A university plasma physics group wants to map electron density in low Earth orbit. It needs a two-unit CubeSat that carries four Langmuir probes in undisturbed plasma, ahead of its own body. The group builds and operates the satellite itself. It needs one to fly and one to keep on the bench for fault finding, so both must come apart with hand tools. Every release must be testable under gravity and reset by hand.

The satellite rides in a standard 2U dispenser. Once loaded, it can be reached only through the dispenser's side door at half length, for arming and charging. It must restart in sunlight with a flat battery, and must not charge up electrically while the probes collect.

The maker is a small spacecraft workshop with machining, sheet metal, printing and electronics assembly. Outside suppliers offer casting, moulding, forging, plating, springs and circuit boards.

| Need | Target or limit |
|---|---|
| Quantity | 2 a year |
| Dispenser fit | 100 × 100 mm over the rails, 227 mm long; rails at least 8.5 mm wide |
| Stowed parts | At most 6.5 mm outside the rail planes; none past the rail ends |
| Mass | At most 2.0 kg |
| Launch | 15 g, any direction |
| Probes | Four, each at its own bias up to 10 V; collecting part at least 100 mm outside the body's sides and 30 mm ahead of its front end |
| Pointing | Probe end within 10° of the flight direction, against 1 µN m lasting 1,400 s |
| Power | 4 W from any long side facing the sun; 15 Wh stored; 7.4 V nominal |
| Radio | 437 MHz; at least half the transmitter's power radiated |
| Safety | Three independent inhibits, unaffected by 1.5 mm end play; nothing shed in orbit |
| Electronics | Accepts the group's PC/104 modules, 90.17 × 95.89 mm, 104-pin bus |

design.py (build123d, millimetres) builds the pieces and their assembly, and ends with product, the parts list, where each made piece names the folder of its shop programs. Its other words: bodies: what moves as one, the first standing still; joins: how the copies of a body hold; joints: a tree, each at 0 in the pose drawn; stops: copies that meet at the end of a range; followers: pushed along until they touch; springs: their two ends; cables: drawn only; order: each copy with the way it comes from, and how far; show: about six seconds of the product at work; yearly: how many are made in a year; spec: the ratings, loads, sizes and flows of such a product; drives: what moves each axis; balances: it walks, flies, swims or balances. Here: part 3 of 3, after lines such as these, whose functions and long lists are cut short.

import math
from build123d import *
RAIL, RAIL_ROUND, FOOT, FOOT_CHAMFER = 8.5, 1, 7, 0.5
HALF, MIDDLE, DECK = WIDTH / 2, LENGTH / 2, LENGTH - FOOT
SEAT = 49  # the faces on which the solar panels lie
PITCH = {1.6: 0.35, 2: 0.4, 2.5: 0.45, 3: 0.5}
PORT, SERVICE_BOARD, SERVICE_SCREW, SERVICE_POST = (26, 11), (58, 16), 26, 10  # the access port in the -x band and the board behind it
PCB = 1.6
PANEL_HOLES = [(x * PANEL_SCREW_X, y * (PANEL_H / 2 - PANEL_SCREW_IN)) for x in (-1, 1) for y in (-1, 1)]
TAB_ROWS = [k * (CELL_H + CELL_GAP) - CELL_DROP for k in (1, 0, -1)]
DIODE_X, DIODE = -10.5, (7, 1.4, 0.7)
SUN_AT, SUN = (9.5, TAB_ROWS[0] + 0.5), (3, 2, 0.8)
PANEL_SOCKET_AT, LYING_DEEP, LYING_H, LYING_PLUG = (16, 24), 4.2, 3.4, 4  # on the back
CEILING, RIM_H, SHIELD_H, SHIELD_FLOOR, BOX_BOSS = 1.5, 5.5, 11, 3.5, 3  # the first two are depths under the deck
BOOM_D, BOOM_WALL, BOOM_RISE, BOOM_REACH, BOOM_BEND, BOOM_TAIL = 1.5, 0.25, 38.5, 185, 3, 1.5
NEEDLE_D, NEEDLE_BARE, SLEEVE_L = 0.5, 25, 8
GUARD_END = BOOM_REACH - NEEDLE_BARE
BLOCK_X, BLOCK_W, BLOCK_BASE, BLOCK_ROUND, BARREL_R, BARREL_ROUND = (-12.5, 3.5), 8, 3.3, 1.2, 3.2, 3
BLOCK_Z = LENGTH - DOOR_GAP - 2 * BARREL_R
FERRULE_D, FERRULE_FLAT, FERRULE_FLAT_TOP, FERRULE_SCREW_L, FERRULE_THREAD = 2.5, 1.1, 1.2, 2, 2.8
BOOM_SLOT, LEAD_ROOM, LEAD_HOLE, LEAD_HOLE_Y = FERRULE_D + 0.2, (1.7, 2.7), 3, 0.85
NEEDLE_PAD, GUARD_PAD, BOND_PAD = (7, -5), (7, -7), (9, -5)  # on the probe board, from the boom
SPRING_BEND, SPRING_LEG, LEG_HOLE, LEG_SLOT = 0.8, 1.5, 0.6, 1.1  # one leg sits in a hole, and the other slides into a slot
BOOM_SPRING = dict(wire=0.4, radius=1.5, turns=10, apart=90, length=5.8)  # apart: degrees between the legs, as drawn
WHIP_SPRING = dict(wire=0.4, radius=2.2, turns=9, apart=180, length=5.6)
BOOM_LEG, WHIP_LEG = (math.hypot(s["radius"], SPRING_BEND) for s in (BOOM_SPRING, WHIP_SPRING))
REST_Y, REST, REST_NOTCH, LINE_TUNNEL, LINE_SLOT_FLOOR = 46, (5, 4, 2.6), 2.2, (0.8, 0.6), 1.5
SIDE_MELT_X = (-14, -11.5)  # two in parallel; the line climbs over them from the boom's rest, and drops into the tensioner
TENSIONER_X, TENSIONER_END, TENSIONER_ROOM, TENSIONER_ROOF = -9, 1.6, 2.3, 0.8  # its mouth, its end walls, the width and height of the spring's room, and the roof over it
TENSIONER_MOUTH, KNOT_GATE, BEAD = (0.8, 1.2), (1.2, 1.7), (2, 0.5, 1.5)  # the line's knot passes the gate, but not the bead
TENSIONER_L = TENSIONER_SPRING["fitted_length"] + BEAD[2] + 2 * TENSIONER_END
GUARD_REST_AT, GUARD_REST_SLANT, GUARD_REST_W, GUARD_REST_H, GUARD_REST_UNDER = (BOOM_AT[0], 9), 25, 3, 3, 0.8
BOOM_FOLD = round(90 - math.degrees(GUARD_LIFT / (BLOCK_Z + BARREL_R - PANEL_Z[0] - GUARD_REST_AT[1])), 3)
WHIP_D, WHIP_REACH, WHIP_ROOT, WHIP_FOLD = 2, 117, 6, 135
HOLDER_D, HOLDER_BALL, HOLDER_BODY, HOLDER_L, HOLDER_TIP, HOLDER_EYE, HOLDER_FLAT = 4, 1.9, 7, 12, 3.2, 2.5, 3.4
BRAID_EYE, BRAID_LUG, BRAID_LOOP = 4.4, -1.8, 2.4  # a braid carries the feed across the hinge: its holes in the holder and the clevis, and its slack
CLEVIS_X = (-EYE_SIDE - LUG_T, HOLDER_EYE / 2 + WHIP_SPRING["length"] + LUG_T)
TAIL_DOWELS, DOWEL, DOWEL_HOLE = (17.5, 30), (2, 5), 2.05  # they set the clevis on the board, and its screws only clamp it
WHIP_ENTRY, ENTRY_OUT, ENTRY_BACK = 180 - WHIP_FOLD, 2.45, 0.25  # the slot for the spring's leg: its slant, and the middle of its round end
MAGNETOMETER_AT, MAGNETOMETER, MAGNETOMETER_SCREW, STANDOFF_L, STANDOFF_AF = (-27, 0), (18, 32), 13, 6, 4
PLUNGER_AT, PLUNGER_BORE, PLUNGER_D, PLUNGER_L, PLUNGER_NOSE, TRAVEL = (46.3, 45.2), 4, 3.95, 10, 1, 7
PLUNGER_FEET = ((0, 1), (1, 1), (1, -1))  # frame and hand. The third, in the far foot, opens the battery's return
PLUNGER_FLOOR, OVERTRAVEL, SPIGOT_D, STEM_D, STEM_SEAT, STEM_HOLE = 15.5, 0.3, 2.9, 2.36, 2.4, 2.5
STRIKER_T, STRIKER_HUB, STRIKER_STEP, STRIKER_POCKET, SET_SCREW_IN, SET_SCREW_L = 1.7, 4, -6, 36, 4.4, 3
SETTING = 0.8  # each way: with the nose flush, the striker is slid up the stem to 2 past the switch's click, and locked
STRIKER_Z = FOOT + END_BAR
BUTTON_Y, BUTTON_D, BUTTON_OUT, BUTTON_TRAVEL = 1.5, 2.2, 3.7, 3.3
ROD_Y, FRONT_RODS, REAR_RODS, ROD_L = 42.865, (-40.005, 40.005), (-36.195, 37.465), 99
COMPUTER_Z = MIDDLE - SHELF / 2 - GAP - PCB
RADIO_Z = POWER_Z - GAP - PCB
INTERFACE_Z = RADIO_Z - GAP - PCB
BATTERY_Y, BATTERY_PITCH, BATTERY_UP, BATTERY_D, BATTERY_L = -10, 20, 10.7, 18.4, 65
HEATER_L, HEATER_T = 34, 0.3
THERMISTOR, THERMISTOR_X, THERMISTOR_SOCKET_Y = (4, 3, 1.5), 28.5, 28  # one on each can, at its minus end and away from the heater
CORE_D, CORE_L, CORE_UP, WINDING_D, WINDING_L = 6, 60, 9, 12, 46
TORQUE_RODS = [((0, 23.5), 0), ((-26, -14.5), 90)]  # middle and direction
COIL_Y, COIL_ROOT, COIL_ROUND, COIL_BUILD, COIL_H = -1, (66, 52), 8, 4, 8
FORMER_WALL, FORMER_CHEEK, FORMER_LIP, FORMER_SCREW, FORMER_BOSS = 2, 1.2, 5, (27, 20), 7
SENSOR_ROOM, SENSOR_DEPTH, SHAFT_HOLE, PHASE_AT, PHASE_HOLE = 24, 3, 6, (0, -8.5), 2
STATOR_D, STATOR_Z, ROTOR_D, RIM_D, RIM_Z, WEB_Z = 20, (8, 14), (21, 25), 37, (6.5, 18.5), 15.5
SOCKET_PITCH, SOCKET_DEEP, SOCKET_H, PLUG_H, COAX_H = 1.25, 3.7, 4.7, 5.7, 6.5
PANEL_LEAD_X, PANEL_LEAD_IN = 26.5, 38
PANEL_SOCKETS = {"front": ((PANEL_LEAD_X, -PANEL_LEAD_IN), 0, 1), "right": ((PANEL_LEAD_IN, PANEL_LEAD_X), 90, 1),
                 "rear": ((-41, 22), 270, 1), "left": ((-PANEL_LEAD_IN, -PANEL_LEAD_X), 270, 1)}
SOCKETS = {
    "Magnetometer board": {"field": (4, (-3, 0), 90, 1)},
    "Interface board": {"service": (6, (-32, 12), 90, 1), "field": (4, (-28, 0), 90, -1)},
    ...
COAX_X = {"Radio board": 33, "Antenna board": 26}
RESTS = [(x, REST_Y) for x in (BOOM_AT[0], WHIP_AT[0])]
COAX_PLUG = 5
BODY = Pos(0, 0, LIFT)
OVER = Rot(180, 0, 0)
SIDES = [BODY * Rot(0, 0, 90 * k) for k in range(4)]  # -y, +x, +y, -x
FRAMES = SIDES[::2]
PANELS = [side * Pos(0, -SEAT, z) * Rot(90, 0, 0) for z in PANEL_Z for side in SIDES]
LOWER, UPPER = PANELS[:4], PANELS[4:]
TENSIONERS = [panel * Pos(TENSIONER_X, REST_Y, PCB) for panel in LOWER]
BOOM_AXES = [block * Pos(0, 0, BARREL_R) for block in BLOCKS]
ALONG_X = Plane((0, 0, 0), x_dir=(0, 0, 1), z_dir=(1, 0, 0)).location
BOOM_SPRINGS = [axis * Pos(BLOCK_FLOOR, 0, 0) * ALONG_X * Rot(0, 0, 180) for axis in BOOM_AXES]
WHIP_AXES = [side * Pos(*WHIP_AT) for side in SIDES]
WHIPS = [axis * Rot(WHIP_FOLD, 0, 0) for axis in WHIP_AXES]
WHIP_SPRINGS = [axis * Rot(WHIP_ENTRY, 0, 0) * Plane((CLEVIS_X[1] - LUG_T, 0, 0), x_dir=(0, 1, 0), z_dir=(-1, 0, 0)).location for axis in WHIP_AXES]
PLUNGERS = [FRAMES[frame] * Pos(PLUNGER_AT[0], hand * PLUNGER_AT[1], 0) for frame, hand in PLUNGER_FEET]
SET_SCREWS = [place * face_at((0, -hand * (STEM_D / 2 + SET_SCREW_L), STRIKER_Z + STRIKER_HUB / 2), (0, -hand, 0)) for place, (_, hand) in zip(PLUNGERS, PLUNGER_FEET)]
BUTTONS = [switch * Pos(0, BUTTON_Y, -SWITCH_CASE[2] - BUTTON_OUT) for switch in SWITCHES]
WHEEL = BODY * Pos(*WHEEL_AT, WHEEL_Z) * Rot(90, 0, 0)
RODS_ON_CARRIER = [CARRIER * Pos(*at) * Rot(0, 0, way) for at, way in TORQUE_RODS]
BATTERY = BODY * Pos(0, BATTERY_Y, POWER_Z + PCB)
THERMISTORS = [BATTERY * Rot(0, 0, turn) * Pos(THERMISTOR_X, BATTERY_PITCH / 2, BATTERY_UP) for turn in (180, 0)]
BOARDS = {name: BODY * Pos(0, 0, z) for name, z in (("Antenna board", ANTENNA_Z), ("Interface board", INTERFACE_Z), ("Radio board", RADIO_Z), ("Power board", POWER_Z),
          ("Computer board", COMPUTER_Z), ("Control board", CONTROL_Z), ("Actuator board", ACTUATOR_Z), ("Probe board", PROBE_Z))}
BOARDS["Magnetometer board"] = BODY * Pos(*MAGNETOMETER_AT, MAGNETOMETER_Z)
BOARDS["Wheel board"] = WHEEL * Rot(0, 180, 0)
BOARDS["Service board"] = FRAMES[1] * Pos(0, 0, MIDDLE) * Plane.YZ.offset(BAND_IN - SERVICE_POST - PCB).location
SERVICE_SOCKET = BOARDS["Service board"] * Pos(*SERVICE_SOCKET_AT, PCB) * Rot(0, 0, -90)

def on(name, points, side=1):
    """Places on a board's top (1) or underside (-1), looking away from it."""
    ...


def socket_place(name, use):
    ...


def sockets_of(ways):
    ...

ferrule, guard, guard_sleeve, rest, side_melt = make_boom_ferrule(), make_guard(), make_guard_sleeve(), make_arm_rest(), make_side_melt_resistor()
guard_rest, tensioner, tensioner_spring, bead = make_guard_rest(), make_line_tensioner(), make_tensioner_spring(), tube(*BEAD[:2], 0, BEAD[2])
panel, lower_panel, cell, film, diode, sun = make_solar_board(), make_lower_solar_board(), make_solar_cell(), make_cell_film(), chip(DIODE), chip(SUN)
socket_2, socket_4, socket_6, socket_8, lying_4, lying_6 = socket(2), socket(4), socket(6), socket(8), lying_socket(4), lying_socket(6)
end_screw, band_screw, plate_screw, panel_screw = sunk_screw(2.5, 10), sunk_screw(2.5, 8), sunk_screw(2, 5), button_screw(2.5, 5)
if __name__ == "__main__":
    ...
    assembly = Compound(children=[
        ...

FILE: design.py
        *[place * Pos(DIODE_X, y, PCB) * diode for place in PANELS for y in TAB_ROWS],  # Cell diode
        *[place * Pos(*SUN_AT, PCB) * sun for place in PANELS],  # Sun sensor
        *[place * Pos(*at, PCB) * rest for place in LOWER for at in RESTS],  # Arm rest
        *[place * Pos(*GUARD_REST_AT, PCB) * guard_rest for place in LOWER],  # Guard rest
        *[place * Pos(x, REST_Y, PCB) * side_melt for place in LOWER for x in SIDE_MELT_X],  # Side melt resistor
        *[place * tensioner for place in TENSIONERS],  # Line tensioner
        *[place * Pos(TENSIONER_END, 0, TENSIONER_ROOM / 2) * ALONG_X * tensioner_spring for place in TENSIONERS],  # Tensioner spring
        *[place * Pos(TENSIONER_L - TENSIONER_END - BEAD[2], 0, TENSIONER_ROOM / 2) * ALONG_X * bead for place in TENSIONERS],  # Line bead
        *[place * Pos(*PANEL_SOCKET_AT, 0) * OVER * lying_4 for place in UPPER],  # Panel socket
        *[place * lying_6 for place in [*[lower * Pos(*PANEL_SOCKET_AT, 0) * OVER for lower in LOWER], SERVICE_SOCKET]],  # Six-way lying socket
        *[place * Pos(x, y, PCB) * panel_screw for place in PANELS for x, y in PANEL_HOLES],  # Panel screw
        *[socket_place(*s) * socket_2 for s in sockets_of(2)],  # Two-way socket
        *[socket_place(*s) * socket_4 for s in sockets_of(4)],  # Four-way socket
        *[socket_place(*s) * socket_6 for s in sockets_of(6)],  # Six-way socket
        *[socket_place(*s) * socket_8 for s in sockets_of(8)],  # Eight-way socket
    ])


# ================================================================ the product
def made(name, material, finish, **more):
    return {name: {"folder": name.lower().replace(" ", "_"), "material": material, "finish": finish, **more}}


def bought(name, what, finish="stainless steel", **more):
    return {name: {"bought": what, "finish": finish, **more}}


def copy(name, *numbers):
    return [f"{name}-{n}" for n in numbers]


def each(name, count, group=0):
    """The copies of a piece in its group-th run of count."""
    return copy(name, *range(group * count + 1, (group + 1) * count + 1))


def point(place, *at):
    return [round(v, 3) for v in (place * Pos(*(at or (0, 0, 0)))).position]


def way(place, *along):
    return [round(v, 4) for v in (place * Pos(*along)).position - place.position]


def socket_copy(name, use):
    ways = SOCKETS[name][use][0]
    return f"{SOCKET_NAMES[ways]}-{sockets_of(ways).index((name, use)) + 1}"


def sockets_on(name, side):
    return [socket_copy(name, use) for use in SOCKETS[name] if SOCKETS[name][use][3] == side]


SOCKET_NAMES = {2: "Two-way socket", 4: "Four-way socket", 6: "Six-way socket", 8: "Eight-way socket"}
AL, GREY, GOLD, DARK_GOLD, BLUE = "aluminium 6061-T6", "#9b9b9d anodised aluminium", "#ffc928 gold", "#c98f2b gold", "#123466 plastic"
SWITCH = "sealed long-stroke subminiature switch (ASQ type) with pin button and gold sliding contacts, board mount, 30 V 0.1 A, 1.5 N, switches at 0.8 of 3.3 travel"
TAB = "silver-plated Kovar cell interconnector 7.5 x 0.05, with relief loop, "
MOTOR = "frameless brushless outrunner motor 25 x 8, 7.4 V 0.3 A, 2 mNm, 8000 rpm"
BUS = "PC/104 stack-through connector, 4 x 26 pins, 2.54 pitch, 3 A a pin"

pieces = {
    **made("Side frame", AL, GREY), **made("Service frame", AL, GREY), **made("Front end rib", AL, GREY), **made("Rear end rib", AL, GREY),
    **made("Front middle rib", AL, GREY), **made("Rear middle rib", AL, GREY),
    **made("Spacer", AL, "aluminium"), **made("Tall spacer", AL, "aluminium"),
    **made("Plunger", "stainless steel 303", "stainless steel"), **made("Striker", AL, "aluminium"), **made("Mirrored striker", AL, "aluminium"),
    **made("Plunger spring", "spring steel", "steel"),

    **made("Gold plate", AL, GOLD), **made("Probe shield", AL, "aluminium"),
    **made("Root block", "brass C360", DARK_GOLD), **made("Boom pivot", "phosphor bronze", "bronze"), **made("Boom", "phosphor bronze", DARK_GOLD),
    **made("Boom ferrule", "brass C360", "brass"), **made("Guard", "phosphor bronze", DARK_GOLD), **made("Arm rest", "PA12", BLUE),
    **made("Guard rest", "PA12", "#0e0b03 plastic"), **made("Line tensioner", "PA12", BLUE), **made("Tensioner spring", "stainless steel 304", "stainless steel"),
    **made("Needle", "phosphor bronze", DARK_GOLD), **made("Boom spring", "stainless spring steel 301", "stainless steel", flexible=True),
    **made("Whip clevis", AL, "aluminium"), **made("Whip holder", "brass C360", "#ecd08c gold"), **made("Whip pin", "stainless steel 303", "stainless steel"),
    **made("Whip", "stainless spring steel 301", "#b98a1e gold"),
    **made("Whip spring", "stainless spring steel 301", "stainless steel", flexible=True), **made("Spring sleeve", "phosphor bronze", "bronze"),
    **made("Shield lid", AL, "aluminium"), **made("Battery bracket", AL, "aluminium"),
    **made("Battery tab", "steel DC01", "nickel"),  # nickel-plated strip, which is spot-welded and soldered through its plating
    **made("Coil former", "PA12", "white plastic"), **made("Rod saddle", "PA12", "white plastic"), **made("Torque rod core", "stainless steel 430", "steel"),
    **made("Wheel carrier", AL, "aluminium"), **made("Wheel housing", AL, "aluminium"), **made("Wheel cover", "aluminium 5052-H32", "aluminium"), **made("Flywheel", "brass C360", "brass"),
    **made("Wheel shaft", "stainless steel 303", "stainless steel"), **made("Bearing sleeve", "stainless steel 303", "stainless steel"),
    **made("Solar board", "FR4", BLUE), **made("Lower solar board", "FR4", BLUE), **{k: v for name in BOARDS for k, v in made(name, "FR4", "green plastic").items()},
    **bought("Solar cell", "triple-junction GaAs solar cell 80 x 40 under cover glass, 2.4 V 0.5 A", "#0e0b03 plastic", material="glass", grams=3.6),
    **bought("Cell film", "low-outgassing silicone adhesive film 0.1, cut to 76 x 36", "clear", material="silicone", grams=0.3),
    **{k: v for name, use in (("Front tab", "front to board"), ("Cell tab", "front to back"), ("Rear tab", "back to board")) for k, v in
       bought(name, TAB + use, "silver", material="steel", grams=0.01).items()},
    **bought("Cell diode", "flat-pack Schottky diode for solar strings 7 x 1.4, 40 V 1 A", "#d8cb9c plastic", material="ceramic", grams=0.02),
    **bought("Sun sensor", "silicon photodiode 3 x 2, surface mount", "black plastic", material="epoxy", grams=0.01),
    **bought("Panel socket", "PicoBlade 53261-0471 lying header with keyed plug, 4 ways, 1 A", "#eee6d0 plastic", material="PA6", grams=0.25),
    **bought("Six-way lying socket", "PicoBlade 53261-0671 lying header with keyed plug, 6 ways, 1 A", "#eee6d0 plastic", material="PA6", grams=0.35),
    **{k: v for ways, name in SOCKET_NAMES.items() for k, v in
       bought(name, f"PicoBlade 53398-0{ways}71 upright header with keyed plug, {ways} ways, 1 A", "#eee6d0 plastic", material="PA6", grams=0.1 + 0.05 * ways).items()},
    **bought("Coax socket", "MMCX upright jack with angled plug, 50 ohm", "gold", material="brass", grams=1),
    **bought("End bus connector", BUS + ", 11.05 high, short tails", "black plastic", material="PBT", grams=14),
    **bought("Bus connector", BUS + ", 11.05 high", "black plastic", material="PBT", grams=17),
    **bought("Bus extender", BUS + ", 11.05 high", "black plastic", material="PBT", grams=17),
    **bought("Tall bus connector", BUS + ", 18.67 high", "black plastic", material="PBT", grams=25),
    **bought("Deployment switch", SWITCH, "black plastic", material="pbt", grams=0.8), **bought("Switch button", SWITCH, "red plastic", material="pbt", grams=0.03),
    **bought("Battery cell", "lithium-ion cell 18650 in a nickel-plated steel can, 3.7 V 2.6 Ah", "#3d78b5 paint", material="steel DC01", grams=46),
    **bought("Battery heater", "polyimide foil heater 7.4 V 2 W with thermostat and thermal fuse", "#c8781e plastic", material="polyimide", grams=1),
    **bought("Air coil winding", "enamelled copper wire 0.25, 400 turns, 35 ohm, 5 V", "copper", material="copper", grams=46),
    **bought("Torque rod winding", "enamelled copper wire 0.18, 3000 turns, 57 ohm, 3.3 V", "copper", material="copper", grams=20),
    **bought("Wheel stator", MOTOR, "copper", material="laminated silicon steel", grams=7.5), **bought("Wheel rotor", MOTOR, "nickel", material="neodymium", grams=8.5),
    **bought("Bearing inner ring", "BEARING 683", "steel"), **bought("Bearing outer ring", "BEARING 683", "steel"),
    **bought("Preload wave washer", "wave washer 3.1 x 4.3, free height 0.8, 3 N at 0.5", material="spring steel", grams=0.01),
    **bought("Encoder magnet", "MAGNET 4x1.5", "nickel"),
    **bought("Needle sleeve", "alumina sleeve 0.95 x 0.55 x 8", "white plastic", material="ceramic", grams=0.015),
    **bought("Guard sleeve", "polyimide sleeve 1.9 x 1.55 x 7", "#c98f2b plastic", material="polyimide", grams=0.01),
    **bought("Lead bush", "PTFE shoulder bush 2.2 x 2.9 x 2, flange 4 x 0.6", "white plastic", material="PTFE", grams=0.02),
    **bought("Melt resistor", "metal film resistor 10 ohm, 0.6 W, 3 W for 10 s, axial, with sleeved leads", "#ddd5c0 plastic", material="ceramic", grams=0.25),
    **bought("Side melt resistor", "metal film resistor 0204, 15 ohm, 0.4 W, 1.7 W for 10 s, axial, with formed leads", "#1d4a8c plastic", material="ceramic", grams=0.04),
    **bought("Line bead", "alumina insulating bead 2 x 0.5 x 1.5", "white plastic", material="ceramic", grams=0.017),
    **bought("Cell thermistor", "NTC thermistor 10k B3380, epoxy head 4 x 3 x 1.5, with insulated leads", "black plastic", material="epoxy", grams=0.05),
    **bought("Electron emitter", "thermionic electron emitter 8 x 7, indirectly heated, heater 3.3 V 0.1 W, cathode bias to 50 V negative", "#6b5220 gold", material="ceramic", grams=1),
    **{k: v for name, long in (("Standoff", STANDOFF_L), ("Service standoff", SERVICE_POST)) for k, v in
       bought(name, f"hexagon standoff M2 x {long}, female-female, 4 across flats, brass", "brass", material="brass", grams=round(0.092 * long, 2),
              threads=[{"male": False, "d": 2, "pitch": PITCH[2], "from": [0, 0, z], "to": [0, 0, long / 2]} for z in (0, long)]).items()},
    **bought("Ferrule screw", f"ISO4026 M2x{FERRULE_SCREW_L}"), **bought("Service screw", "ISO7045 M2x5"), **bought("Port screw", "ISO10642 M2x8"),
    **bought("Stack rod", f"ROD M3x{ROD_L}"), **bought("Stack nut", "ISO10511 M3"), **bought("Set screw", f"ISO4026 M2x{SET_SCREW_L}"),
    **bought("End screw", "ISO10642 M2.5x10"), **bought("Band screw", "ISO10642 M2.5x8"), **bought("Plate screw", "ISO10642 M2x5", "#e6b020 gold"),
    **bought("Panel screw", "ISO7380 M2.5x5", "blackened steel"), **bought("Block screw", "ISO4762 M1.6x4"), **bought("Box screw", "ISO4762 M2x16"),
    **bought("Battery screw", "ISO4762 M2.5x6"), **bought("Brass screw", "ISO7045 M2x4", "brass"),
    **bought("Shield screw", "ISO7045 M2x5"), **bought("Wheel screw", "ISO7045 M2x5"), **bought("Clevis screw", "ISO7045 M2x5"), **bought("Antenna screw", "ISO7045 M2x5", "brass"),
    **bought("Former screw", "TAPPING 2.2x6.5"), **bought("Saddle screw", "TAPPING 2.2x6.5"), **bought("Clevis dowel", f"ISO2338 {DOWEL[0]}x{DOWEL[1]}"),
}

FOUR, THREE, TWO = (1, 2, 3, 4), (1, 2, 3), (1, 2)
FRAME_COPIES, STRIKERS = ["Side frame-1", "Service frame-1"], [*each("Striker", 2), "Mirrored striker-1"]
PANEL_BOARDS, PANEL_PLUGS = each("Lower solar board", 4) + each("Solar board", 4), each("Six-way lying socket", 4) + each("Panel socket", 4)
SERVICE_PLUG = "Six-way lying socket-5"
BUS_ON = {"Interface board": "End bus connector-1", "Radio board": "Bus connector-1", "Power board": "Tall bus connector-1",
          "Computer board": "Tall bus connector-2", "Control board": "Bus connector-2", "Actuator board": "Bus connector-3"}

bodies = {
    "satellite": ["Side frame-1"],
    **{f"boom {k}": [f"{name}-{k}" for name in ("Boom pivot", "Boom ferrule", "Ferrule screw", "Boom", "Guard sleeve", "Guard", "Needle sleeve", "Needle")] for k in FOUR},
    **{f"whip {k}": [f"Whip holder-{k}", f"Whip-{k}"] for k in FOUR},
    **{f"plunger {k}": [f"Plunger-{k}", STRIKERS[k - 1], f"Set screw-{k}"] for k in THREE},
    **{f"button {k}": [f"Switch button-{k}"] for k in THREE},
    "wheel": ["Flywheel-1", "Wheel rotor-1", "Wheel shaft-1", "Encoder magnet-1", "Preload wave washer-1", *each("Bearing inner ring", 2)],
}


def panel_parts(k):
    return each("Cell diode", 3, k) + each("Sun sensor", 1, k) + each("Side melt resistor", 2, k) * (k < len(LOWER))


def panel_rests(k):
    """The boom's, the whip's and the guard's."""
    return (each("Arm rest", 2, k) + each("Guard rest", 1, k)) * (k < len(LOWER))


def tabs(k):
    """A panel's three rows, from the top."""
    return [each(name, 3, k) for name in ("Front tab", "Cell tab", "Rear tab")]


# Every screw is torqued, and locked with a spot of epoxy
joins = [
    *[[f"{a}-{k}", f"{b}-{k}", how] for k in FOUR for a, b, how in (
        ("Boom", "Boom ferrule", "solder"), ("Guard sleeve", "Boom", "glue"), ("Guard", "Guard sleeve", "glue"), ("Needle sleeve", "Guard", "glue"), ("Needle", "Needle sleeve", "glue"),
        ("Whip", "Whip holder", "solder"), ("Whip pin", "Whip clevis", "press"))],
    *[[dowel, f"Whip clevis-{k}", "press"] for k in FOUR for dowel in each("Clevis dowel", 2, k - 1)],
    *[[part, f"Cell film-{n}", "glue"] for n in range(1, 17) for part in (f"Solar cell-{n}", PANEL_BOARDS[(n - 1) // 2])],
    *[[tab, cell, "solder"] for k in range(8) for n, cell in enumerate(each("Solar cell", 2, k)) for row in tabs(k)[n:n + 2] for tab in row],  # to the cells' silver contacts
    *[[part, PANEL_BOARDS[k], "solder"] for k in range(8) for part in [*sum(tabs(k), []), *panel_parts(k), PANEL_PLUGS[k]]],
    *[[rest, PANEL_BOARDS[k], "glue"] for k in range(8) for rest in panel_rests(k)],
    *[[f"Line tensioner-{k}", PANEL_BOARDS[k - 1], "glue"] for k in FOUR],
    [SERVICE_PLUG, "Service board-1", "solder"],
    *[[socket_copy(name, use), f"{name}-1", "solder"] for name in SOCKETS for use in SOCKETS[name]],
    *[[connector, f"{name}-1", "solder"] for name, connector in BUS_ON.items()],
    ["Bus extender-1", BUS_ON["Computer board"], "press"],  # it is plugged in, and held by the grip of its 104 contacts
    *[[f"Coax socket-{k}", f"{name}-1", "solder"] for k, name in enumerate(COAX_X, 1)],
    *[[part, "Interface board-1", "solder"] for part in each("Deployment switch", 3)],
    *[[part, "Probe board-1", "solder"] for part in each("Melt resistor", 4) + ["Electron emitter-1"]],
    *[[cell, holder, "glue"] for cell in each("Battery cell", 2) for holder in each("Battery bracket", 2) + ["Battery heater-1"]],
    *[[f"Cell thermistor-{k}", f"Battery cell-{k}", "glue"] for k in TWO],
    *[[tab, f"Battery cell-{k + 1}", "weld"] for k in range(2) for tab in each("Battery tab", 2, k)],  # spot welds
    *[[tab, "Power board-1", "solder"] for tab in each("Battery tab", 4)],
    *[[part, f"Torque rod core-{k + 1}", "glue"] for k in range(2) for part in each("Rod saddle", 2, k) + each("Torque rod winding", 1, k)],
    ["Air coil winding-1", "Coil former-1", "glue"],
    ["Wheel stator-1", "Wheel housing-1", "glue"], ["Wheel rotor-1", "Flywheel-1", "glue"], ["Encoder magnet-1", "Wheel shaft-1", "glue"], ["Flywheel-1", "Wheel shaft-1", "press"],
    *[[ring, "Wheel housing-1", "glue"] for ring in each("Bearing outer ring", 2)], ["Bearing inner ring-1", "Wheel shaft-1", "press"], ["Bearing inner ring-2", "Wheel shaft-1", "glue"],
]

# Bores and pins are burnished with molybdenum disulphide, so that nothing cold-welds; the open stops stay bare
# For launch a polyethylene line, 0.2 thick, is tied to each side's whip rest. It runs over the whip and the boom, back through the tunnel of the boom's rest, over both
# melt resistors and into the tensioner, whose spring keeps it at 3 N and takes up its creep. It presses each resistor with over 1 N, and each arm into its rest with
# over 1 N, against 0.6 N of spring and weight at 15 g. Either resistor melts it, and both ends stay with the satellite
# That frees the whip; the boom stays lashed to its resistor on the plate (3 N) until the satellite points forward.
joints = [
    *[{"name": f"boom {k}", "type": "hinge", "on": "satellite", "moves": f"boom {k}", "at": point(p), "axis": way(p, 1, 0, 0), "range": [0, BOOM_FOLD]} for k, p in zip(FOUR, BOOM_AXES)],
    *[{"name": f"whip {k}", "type": "hinge", "on": "satellite", "moves": f"whip {k}", "at": point(p), "axis": way(p, -1, 0, 0), "range": [0, WHIP_FOLD]} for k, p in zip(FOUR, WHIP_AXES)],
    *[{"name": f"plunger {k}", "type": "slide", "on": "satellite", "moves": f"plunger {k}", "at": point(p), "axis": [0, 0, 1], "range": [0, TRAVEL + OVERTRAVEL]} for k, p in zip(THREE, PLUNGERS)],
    *[{"name": f"button {k}", "type": "slide", "on": "satellite", "moves": f"button {k}", "at": point(p), "axis": [0, 0, 1], "range": [0, BUTTON_TRAVEL]} for k, p in zip(THREE, BUTTONS)],
    {"name": "wheel", "type": "hinge", "on": "satellite", "moves": "wheel", "at": point(WHEEL, 0, 0, sum(STATOR_Z) / 2), "axis": way(WHEEL, 0, 0, 1)},
]

stops = [
    *[{"joint": f"boom {k}", "at": 0, "between": [f"Boom ferrule-{k}", f"Root block-{k}"]} for k in FOUR],
    *[{"joint": f"boom {k}", "at": BOOM_FOLD, "between": [f"Guard-{k}", f"Guard rest-{k}"]} for k in FOUR],
    *[{"joint": f"whip {k}", "at": 0, "between": [f"Whip holder-{k}", f"Whip clevis-{k}"]} for k in FOUR],
    *[{"joint": f"whip {k}", "at": WHIP_FOLD, "between": [f"Whip-{k}", panel_rests(k - 1)[1]]} for k in FOUR],
    *[{"joint": f"plunger {k}", "at": at, "between": [part, FRAME_COPIES[frame]]} for k, (frame, _) in zip(THREE, PLUNGER_FEET)
      for at, part in ((0, STRIKERS[k - 1]), (TRAVEL + OVERTRAVEL, f"Plunger-{k}"))],
]


def hinge_spring(name, body, place, size, leg):
    return {"copy": name, "from": ["satellite", point(place, leg, 0, -SPRING_LEG)], "to": [body, point(place * Rot(0, 0, size["apart"]), leg, 0, size["length"] + SPRING_LEG)]}


springs = [
    *[hinge_spring(f"Boom spring-{k}", f"boom {k}", p, BOOM_SPRING, BOOM_LEG) for k, p in zip(FOUR, BOOM_SPRINGS)],
    *[hinge_spring(f"Whip spring-{k}", f"whip {k}", p, WHIP_SPRING, WHIP_LEG) for k, p in zip(FOUR, WHIP_SPRINGS)],
    *[{"copy": f"Plunger spring-{k}", "from": ["satellite", point(p, 0, 0, PLUNGER_FLOOR)], "to": [f"plunger {k}", point(p, 0, 0, PLUNGER_L - TRAVEL)]} for k, p in zip(THREE, PLUNGERS)],
]


# Supply rails
#   Strings   eight panels of two cells, 4.7 V 0.5 A each. The lower four plug into the power board, the upper four into the actuator board, and from there run down the bus.
#   +12V      0.7 A from three step-up trackers, each of which holds its own strings at 3.9 to 5 V. On the ground the service port feeds the third, limited to 0.46 A at 5 V.
#             Two pins of the bus carry it, where a bench supply of 1.5 A stands for the sun while the stack is open.
#   Battery   two lithium-ion cells in series, 7.4 V 2.6 Ah, behind a protection circuit and a 3 A fuse. Their 0.67 A charger takes what the loads leave of +12V.
#   SUPPLY    8.3 V 1.6 A from +12V through a step-down, past the charger, so that sunlight runs the satellite with cold, hot or flat cells; the cells make up the rest through an ideal diode.
#   WARM      SUPPLY behind three independent inhibits: two deployment switches each hold a switch in the plus, and the third two, back to back, in the battery's return, and the load shed.
#             They are the stop circuit: any one of them takes the supply off every drive, in sunlight too. The safety pin holds the first and the third open on the ground, and isn't counted.
#             A watchdog opens the second for 0.1 s after a silent minute, which clears a latch-up.
#   MAIN      6.4 to 8.3 V 2 A on the power board, from WARM through the load shed, which opens at 6.4 V and shuts 7 s after 7.1 V.
#   VBAT      7.4 V on the bus, from MAIN through a 0.75 A fuse.
#   Ground    meets the structure and the gold plate at the probe board's four screws, each boom by its bond wire, and each shield lid at its own four screws.
#   +5V       1.5 A, and +3V3, 1 A, from two step-down converters on MAIN, which limit their own current.
# Loads, their drivers and their cables
#   Wheel motor 0.3 A from VBAT     three half bridges on the actuator board, wheel harness, three-core phase lead; its encoder is on the wheel board, in the same harness; it has no brake
#   Torque rods 2 x 58 mA at 3.3 V  two H-bridges on the actuator board, a pair of wires each
#   Air coil 143 mA at 5 V          H-bridge on the control board, a pair of wires
#   Melt resistors at 5 V           one line at a time, each resistor at four times its rating: the plate's, 0.5 A, from the probe board (probe harness);
#                                   the sides' pairs, 0.67 A, from the power board (lower panels' leads)
#   Heater 0.27 A from WARM         0.5 A fuse on the power board, and two switches: the controller's, and a thermostat's that works with the loads shed; a pair of wires
#   Cell thermistors                one on each can, a pair of wires each to the power board: the first to the thermostat and the controller, the second to the charger
#   Needles and guards              10 V reference, amplifiers, buffers and difference stages on the probe board; a micro-coax runs inside each boom, its core to the needle and its screen to the guard
#   Emitter 30 mA at 3.3 V          heater switch on the probe board, whose charge pump holds the cathode 33 V below the plate
#   Magnetometer                    I2C from the interface board, four-way lead; sun sensors and panel thermistors share the panels' leads
#   Safety pin and service port     on the service board, with a TVS array at the port; six-way lead to the interface board
#   Antenna                         50 ohm cable from the radio to the phasing and matching network on the antenna board; a soldered braid from each clevis to its holder
def lead(d, finish, *corners_):
    """A cable along straight runs, with a bend of a little over three diameters at each corner."""
    at = [Vector(*p) for p in corners_]
    runs = [(b - a).normalized() for a, b in zip(at, at[1:])]
    marks = [(at[0], runs[0])]
    for corner, a, b in zip(at[1:], runs, runs[1:]):
        reach = 3.2 * d * math.tan(math.radians(a.get_angle(b)) / 2)
        marks += [(corner - a * reach, a), (corner + b * reach, b)]
    marks.append((at[-1], runs[-1]))
    return {"d": d, "finish": finish, "through": [["satellite", [round(v, 3) for v in p], [round(v, 4) for v in t]] for p, t in marks]}


def plug(name, use, above=0):
    return point(socket_place(name, use), 0, 0, PLUG_H + above)


def looped(d, name, other, use, *loop):
    """Between two plugs that face each other, round a level service loop with its corners at loop."""
    a, b, clear = plug(name, use), plug(other, use), 3.3 * d
    return lead(d, "white plastic", a, plug(name, use, clear), *[[x, y, (a[2] + b[2]) / 2] for x, y in loop], plug(other, use, clear), b)


SERVICE_LOOP = (25, 9.2, -12)  # behind a lower panel, so that it can be plugged in before it is screwed on: out to, up by, and back to


def panel_lead(k):
    place, name, use = PANELS[k], ("Power board", "Actuator board")[k // 4], list(PANEL_SOCKETS)[k % 4]
    x, y, behind = *PANEL_SOCKET_AT, -LYING_H / 2
    out, up, back = SERVICE_LOOP
    if use == "rear":  # round the bus connector and the spacer
        runs = [(-PANEL_SOCKETS[use][0][0], y, behind)]
    elif name == "Power board":
        runs = [(out, y, behind), (out, y + up, behind), (back, y + up, behind), (back, y + up, PANEL_LEAD_IN - SEAT)]
    elif use == "right":  # its socket stands aside for the carrier
        runs = [(PANEL_LEAD_X, y, behind), (PANEL_LEAD_X, y, PANEL_LEAD_IN - SEAT)]
    else:
        runs = [(PANEL_LEAD_X, y, behind)]
    end, turns = plug(name, use), [point(place, *p) for p in runs]
    return lead(1.4, "white plastic", point(place, x + LYING_PLUG, y, behind), *turns, [*end[:2], turns[-1][2]], end)


def boom_leads(k):
    """Micro-coax down the boom, the tail of its screen, and the boom's bond wire. They pass the bush, and their elbows over the probe board give the 1.6 that folding draws in."""
    axis, body = BOOM_AXES[k - 1], f"boom {k}"
    ceiling, floor = (DECK - depth - BLOCK_Z - BARREL_R for depth in (CEILING, RIM_H))
    level, (x, y) = (ceiling + floor) / 2, NEEDLE_PAD

    def wire(d, finish, inside, *runs):
        cable = lead(d, finish, *[point(axis, *p) for p in runs])
        return {**cable, "through": [[body, point(axis, *p), way(axis, *t)] for p, t in inside] + cable["through"]}

    def elbow(across, pad):
        return (0, across, ceiling), (0, across, level), (pad[0], across, level), (*pad, level), (*pad, floor)

    down, inward = (0, 0, -1), (0, 1, 0)
    in_boom = [((0, SLEEVE_L - GUARD_END, BOOM_RISE), inward), ((0, -BOOM_BEND, BOOM_RISE), inward), ((0, 0, BOOM_RISE - BOOM_BEND), down), ((0, 0, 0), down)]
    return [wire(0.4, "white plastic", in_boom, *elbow(LEAD_HOLE_Y / 2, NEEDLE_PAD)),
            wire(0.25, "silver", [], (x, y + 1.3, level), (*GUARD_PAD, level), (*GUARD_PAD, floor)),
            wire(0.25, "black plastic", [((0, (BOOM_D - BOOM_WALL) / 2, -BOOM_TAIL), down)], *elbow(1.5 * LEAD_HOLE_Y, BOND_PAD))]


def braid(k):
    """Silver-plated copper, in a U beside the inner lug; it twists as the whip swings."""
    holder, clevis, out = WHIPS[k - 1], WHIP_AXES[k - 1], CLEVIS_X[0] - BRAID_LOOP
    ends = [Vector(point(holder, out, 0, BRAID_EYE)), Vector(point(clevis, out, BRAID_LUG, 0))]
    bend = [[round(v, 3) for v in (ends[0] + ends[1]) / 2], [round(v, 4) for v in (ends[1] - ends[0]).normalized()]]
    return {"d": 0.4, "finish": "silver", "through": [[f"whip {k}", point(holder, -HOLDER_D / 2, 0, BRAID_EYE), way(holder, -1, 0, 0)], ["satellite", *bend],
                                                      ["satellite", point(clevis, CLEVIS_X[0], BRAID_LUG, 0), way(clevis, 1, 0, 0)]]}


def service_lead():
    """Out under the middle bar, and down between the boards' edges and the -x panel, beside that panel's own service loop."""
    start, over = point(SERVICE_SOCKET, LYING_PLUG, 0, LYING_H / 2), plug("Interface board", "service", 5)
    return lead(1.4, "white plastic", start, point(SERVICE_SOCKET, 2 * LYING_PLUG, 0, LYING_H / 2), point(BODY, -LEAD_X, SERVICE_Y, COMPUTER_Z + PCB),
                [-LEAD_X, SERVICE_Y, over[2]], over, plug("Interface board", "service"))


def tail(start, name, use):
    """The two wires of a winding, foil or thermistor, level to its socket and then straight into the plug."""
    end = plug(name, use)
    apart = [Vector(way(socket_place(name, use), k * SOCKET_PITCH / 2, 0, 0)) for k in (-1, 1)]
    return [lead(0.6, f"{colour} plastic", *[Vector(p) + side for p in (start, [*end[:2], start[2]], end)]) for colour, side in zip(("red", "black"), apart)]


RADIO_COAX, ANTENNA_COAX = (on(name, [(x, 0)])[0] for name, x in COAX_X.items())
LEAD_X, SERVICE_Y, COAX_UP = 47, 16, 37.2  # the first between the boards' edges and the side panels, the last inside the frame's end bar
cables = [
    *[panel_lead(k) for k in range(8)],
    *[cable for k in FOUR for cable in boom_leads(k)],
    *[braid(k) for k in FOUR],
    lead(1.8, "#b98a5a plastic", point(RADIO_COAX, COAX_PLUG, 0, COAX_H), point(BODY, LEAD_X, 0, RADIO_Z + PCB + COAX_H), point(BODY, LEAD_X, 0, INTERFACE_Z - 2),
         point(BODY, COAX_UP, 0, STRIKER_Z + 6), point(BODY, COAX_UP, 0, FOOT + COAX_H), point(ANTENNA_COAX, COAX_PLUG, 0, COAX_H)),
    service_lead(),
    looped(1.1, "Magnetometer board", "Interface board", "field", (-35, 16), (-23, 16)),
    lead(2, "white plastic", plug("Probe board", "probe"), plug("Probe board", "probe", 7), *[point(BOARDS["Actuator board"], PANEL_LEAD_IN, -18, z) for z in (37, 27)],
         plug("Actuator board", "probe", 8), plug("Actuator board", "probe")),
    lead(2, "white plastic", plug("Wheel board", "wheel"), [*plug("Actuator board", "wheel")[:2], plug("Wheel board", "wheel")[2]], plug("Actuator board", "wheel")),
    lead(1.2, "red plastic", point(WHEEL, *PHASE_AT, STATOR_Z[0]), point(WHEEL, *PHASE_AT, 0)),
    *tail(point(RODS_ON_CARRIER[0], SOCKETS["Actuator board"]["rod x"][1][0], -WINDING_D / 2, CORE_UP), "Actuator board", "rod x"),
    *tail(point(RODS_ON_CARRIER[1], -TORQUE_RODS[1][0][1], WINDING_D / 2, CORE_UP), "Actuator board", "rod y"),
    *tail(point(BOARDS["Control board"], 0, COIL_Y - COIL_ROOT[1] / 2 - COIL_BUILD, 0.5 - FORMER_CHEEK - COIL_H), "Control board", "coil"),
    *tail(point(BATTERY, 0, -(BATTERY_PITCH + BATTERY_D) / 2 - HEATER_T, BATTERY_UP + 0.6), "Power board", "heater"),
    *[wire for k, p in zip(TWO, THERMISTORS) for wire in tail(point(p, 0, BATTERY_D / 2 + THERMISTOR[2], 0), "Power board", f"thermistor {k}")],
]


# ---------------------------------------------------------------- order of assembly
ABOVE, BELOW = (0, 0, 1), (0, 0, -1)


def put(names, source=None, travel=25):
    step = {"put": [names] if isinstance(names, str) else list(names)}
    return {**step, "from": list(source), "travel": travel} if source else step


def group(name, *steps):
    return {"group": name, "steps": list(steps)}


def wound(name):
    return {"put": [name], "in_place": "wound"}


def with_bus(name):
    return [put(f"{name}-1"), put(BUS_ON[name], ABOVE)]


def column(name, rib, k):
    """A middle rib with its four rods; k is 0 in front and 1 behind."""
    return group(name, put(rib), put(each("Stack rod", 2, k), BELOW), put(each("Stack rod", 2, k + 2), ABOVE), put(each("Spacer", 2, k + 4), BELOW, 110), put(each("Spacer", 2, k + 6), ABOVE, 110))


def plungers_of(frame):
    """Each plunger goes in from below; its striker is slid onto the stem and locked."""
    return [step for k, (own, _) in zip(THREE, PLUNGER_FEET) if own == frame for step in (
        put(f"@plunger {k}", BELOW, 30), {"put": [STRIKERS[k - 1]], "path": [[0, 0, STRIKER_HUB + SETTING + 0.5], way(FRAMES[frame], -20, 0, 0)]},
        put(f"Set screw-{k}", way(SET_SCREWS[k - 1], 0, 0, 1), 8))]


AXIS, BACK = way(WHEEL, 0, 0, 1), way(WHEEL, 0, 0, -1)
PORT_OUT, PORT_IN = way(FRAMES[1], 1, 0, 0), way(FRAMES[1], -1, 0, 0)
order = [
    group("computer", *with_bus("Computer board"), put(["Bus extender-1", "Shield lid-2"], ABOVE), put(each("Shield screw", 4, 1), BELOW)),
    group("battery", put("Battery bracket-1"), put(each("Battery cell", 2), (1, 0, 0), 70), put("Battery bracket-2", (1, 0, 0)), put("Battery heater-1", ABOVE),
          put(copy("Battery tab", 1, 3), (-1, 0, 0)), put(copy("Battery tab", 2, 4), (1, 0, 0)), *[put(f"Cell thermistor-{k}", way(p, 0, 1, 0)) for k, p in zip(TWO, THERMISTORS)]),
    group("power", *with_bus("Power board"), put(sockets_on("Power board", 1), ABOVE), put("@battery", ABOVE), put(each("Battery screw", 4), BELOW)),
    group("radio", *with_bus("Radio board"), put(["Coax socket-1", "Shield lid-1"], ABOVE), put(each("Shield screw", 4), BELOW)),
    group("interface", *with_bus("Interface board"), put(sockets_on("Interface board", 1), ABOVE), put(sockets_on("Interface board", -1), BELOW),
          *[put([f"Deployment switch-{k}", f"Switch button-{k}"], BELOW) for k in THREE]),
    group("air coil", put("Coil former-1"), wound("Air coil winding-1")),
    group("control", *with_bus("Control board"), put(sockets_on("Control board", -1), BELOW), put("@air coil", BELOW), put(each("Former screw", 4), ABOVE)),
    *[group(f"torque rod {k}", put(f"Torque rod core-{k}"), wound(f"Torque rod winding-{k}"), put(f"Rod saddle-{2 * k - 1}", way(p, -1, 0, 0)), put(f"Rod saddle-{2 * k}", way(p, 1, 0, 0)))
      for k, p in zip(TWO, RODS_ON_CARRIER)],
    group("shaft", put("Wheel shaft-1"), put("Encoder magnet-1", BACK), put(["Bearing inner ring-1", "Bearing outer ring-1"], AXIS)),
    group("rim", put("Flywheel-1"), put("Wheel rotor-1", BACK)),
    group("encoder", put("Wheel board-1"), put(sockets_on("Wheel board", 1), BACK)),
    group("wheel", put("Wheel housing-1"), put("Wheel stator-1", AXIS), put("@shaft", AXIS), put("Bearing sleeve-1", AXIS),
          put(["Bearing inner ring-2", "Bearing outer ring-2"], AXIS), put("Preload wave washer-1", AXIS), put("@rim", AXIS), put("Wheel cover-1", AXIS),
          put(each("Wheel screw", 4), AXIS), put("@encoder", BACK), put(each("Wheel screw", 4, 1), BACK)),
    group("actuators", *with_bus("Actuator board"), put(sockets_on("Actuator board", 1), ABOVE)),
    group("carrier", put("Wheel carrier-1"), *[put(f"@torque rod {k}", ABOVE) for k in TWO], put(each("Saddle screw", 8), BELOW), put("@wheel", ABOVE, 50), put(each("Wheel screw", 4, 2), BELOW)),
    column("front column", "Front middle rib-1", 0), column("rear column", "Rear middle rib-1", 1),
    put("@computer"), put("@front column", ABOVE, 120), put("@rear column", ABOVE, 120),
    put(each("Tall spacer", 4), BELOW, 90), put("@power", BELOW, 90), put(each("Spacer", 4, 1), BELOW, 70), put("@radio", BELOW, 70),
    put(each("Spacer", 4), BELOW, 50), put("@interface", BELOW, 50), put(each("Stack nut", 4), BELOW),
    put("@control", ABOVE, 100), put(each("Spacer", 4, 4), ABOVE, 90), put("@actuators", ABOVE, 80), put("@carrier", ABOVE, 70), put(each("Stack nut", 4, 1), ABOVE, 70),
    put(["Front end rib-1", "Rear end rib-1"], BELOW), put(["Front end rib-2", "Rear end rib-2"], ABOVE),
    group("service", put("Service board-1"), put([SERVICE_PLUG, *each("Service standoff", 2)], PORT_OUT), put(each("Service screw", 2), PORT_IN)),
    *[group(f"plunger {k}", put(f"Plunger-{k}"), put(f"Plunger spring-{k}", ABOVE)) for k in THREE],
    *[step for k, p in zip(TWO, FRAMES) for step in (
        group(f"frame {k}", put(FRAME_COPIES[k - 1]), *plungers_of(k - 1), *[put("@service", PORT_IN), put(each("Port screw", 2), PORT_OUT)] * (k == 2)),
        put(f"@frame {k}", way(p, 1, 0, 0)), put(each("End screw", 4, k - 1) + each("Band screw", 4, k - 1), way(p, 1, 0, 0)))],
    *[step for k, p in zip(FOUR, BOOM_AXES) for step in (
        group(f"probe {k}", put(f"Boom-{k}"), put(f"Boom ferrule-{k}", BELOW), *[put(f"{name}-{k}", way(p, 0, -1, 0)) for name in ("Guard sleeve", "Guard", "Needle sleeve", "Needle")]),
        group(f"pivot {k}", put(f"Boom pivot-{k}"), put(f"Boom spring-{k}", way(p, -1, 0, 0))),
        # a driver in the pivot's slot winds the spring until the socket lies under the block's slot, and the ferrule drops in
        group(f"boom {k}", put(f"Root block-{k}"), put(f"@pivot {k}", way(p, 1, 0, 0)), put(f"@probe {k}", ABOVE, 10), put(f"Ferrule screw-{k}", way(p, 1, 0, 0), 8)))],
    group("probe electronics", put("Probe board-1"), put("Electron emitter-1", ABOVE), put(sockets_on("Probe board", -1), BELOW)),
    group("probe unit", put("Gold plate-1"), put(each("Lead bush", 4), ABOVE), *[put(f"@boom {k}", ABOVE, 10) for k in FOUR], put(each("Block screw", 8), BELOW), put("@probe electronics", BELOW),
          *[{"put": [f"Melt resistor-{k}"], "path": [[0, 0, 10], way(p, 0, -25, 0)]} for k, p in zip(FOUR, SIDES)], put("Probe shield-1", BELOW), put(each("Box screw", 4), BELOW)),
    put("@probe unit", ABOVE, 30), put(each("Plate screw", 8), ABOVE, 15),
    *[step for k, p in zip(FOUR, WHIP_AXES) for step in (
        group(f"element {k}", put(f"Whip holder-{k}"), put(f"Whip-{k}", way(WHIPS[k - 1], 0, 0, 1)), put(f"Whip spring-{k}", way(p, 1, 0, 0)), put(f"Spring sleeve-{k}", way(p, 1, 0, 0))),
        group(f"whip {k}", put(f"Whip clevis-{k}"), put(each("Clevis dowel", 2, k - 1), ABOVE), put(f"@element {k}", way(p * Rot(WHIP_ENTRY, 0, 0), 0, 0, 1), 12), put(f"Whip pin-{k}", way(p, 1, 0, 0))))],
    group("magnetometer", put("Magnetometer board-1"), put(sockets_on("Magnetometer board", 1), ABOVE)),
    group("antenna unit", put("Antenna board-1"), put("Coax socket-2", ABOVE), *[put(f"@whip {k}", BELOW) for k in FOUR], put(each("Clevis screw", 8), ABOVE),
          put(each("Standoff", 2), ABOVE), put(each("Brass screw", 2), BELOW), put("@magnetometer", ABOVE), put(each("Brass screw", 2, 1), ABOVE)),
    put("@antenna unit", BELOW, 35), put(each("Antenna screw", 4), BELOW),
    *[group(f"tensioner {k}", put(f"Line tensioner-{k}"), put(f"Line bead-{k}", way(p, 0, 0, -1)), put(f"Tensioner spring-{k}", way(p, 0, 0, -1))) for k, p in zip(FOUR, TENSIONERS)],
    *[step for k, p in enumerate(PANELS) for step in (
        group(f"string {k + 1}", put(f"Solar cell-{2 * k + 1}"), put(tabs(k)[0], way(p, 0, 0, 1)), put(tabs(k)[1], way(p, 0, 0, -1)),
              put(f"Solar cell-{2 * k + 2}", way(p, 0, 0, -1)), put(tabs(k)[2], way(p, 0, 0, -1))),
        group(f"panel {k + 1}", put(PANEL_BOARDS[k]), put(PANEL_PLUGS[k], way(p, 0, 0, -1)), put(panel_parts(k), way(p, 0, 0, 1)),
              put(each("Cell film", 2, k), way(p, 0, 0, 1)), put(f"@string {k + 1}", way(p, 0, 0, 1)),
              *[put(panel_rests(k), way(p, 0, 0, 1)), put(f"@tensioner {k + 1}", way(p, 0, 0, 1))] * (k < len(LOWER))),
        put(f"@panel {k + 1}", way(p, 0, 0, 1)), put(each("Panel screw", 4, k), way(p, 0, 0, 1)))],
]


def all_of(name, numbers, value):
    return {f"{name} {k}": value for k in numbers}


product = {
    "name": "2U CubeSat",
    "yearly": 2,  # the flight model and its engineering twin
    "pieces": pieces, "bodies": bodies, "joins": joins, "joints": joints, "stops": stops, "springs": springs,
    "followers": [{"joint": f"button {k}", "between": [f"Switch button-{k}", STRIKERS[k - 1]], "toward": -1} for k in THREE],
    "drives": [{"joint": "wheel", "by": ["Wheel stator-1", "Wheel rotor-1"], "rated": 0.00023, "peak": 0.002, "speed": 48000, "brake": False}],
    "cables": cables, "order": order,
    "balances": True,
    "show": [
        {"move": {**all_of("boom", FOUR, BOOM_FOLD), **all_of("whip", FOUR, WHIP_FOLD), **all_of("plunger", THREE, TRAVEL)}, "seconds": 1.5},
        {"move": all_of("plunger", THREE, 0), "seconds": 0.7},
        {"move": all_of("whip", FOUR, 0), "seconds": 1.2},
        {"move": {"wheel": 720}, "seconds": 0.8},
        {"move": {**all_of("boom", FOUR, 0), "wheel": 2160}, "seconds": 1.8},
    ],
    "spec": {"grams": 1800, "volts": 7.4, "hot": {"Battery heater-1": 30},
             "loads": [{"on": "Boom-1", "newtons": 0.27}, {"on": "Whip-1", "newtons": 0.45}]},  # their own weight at the launch's 15 g; the other three of each are alike
}
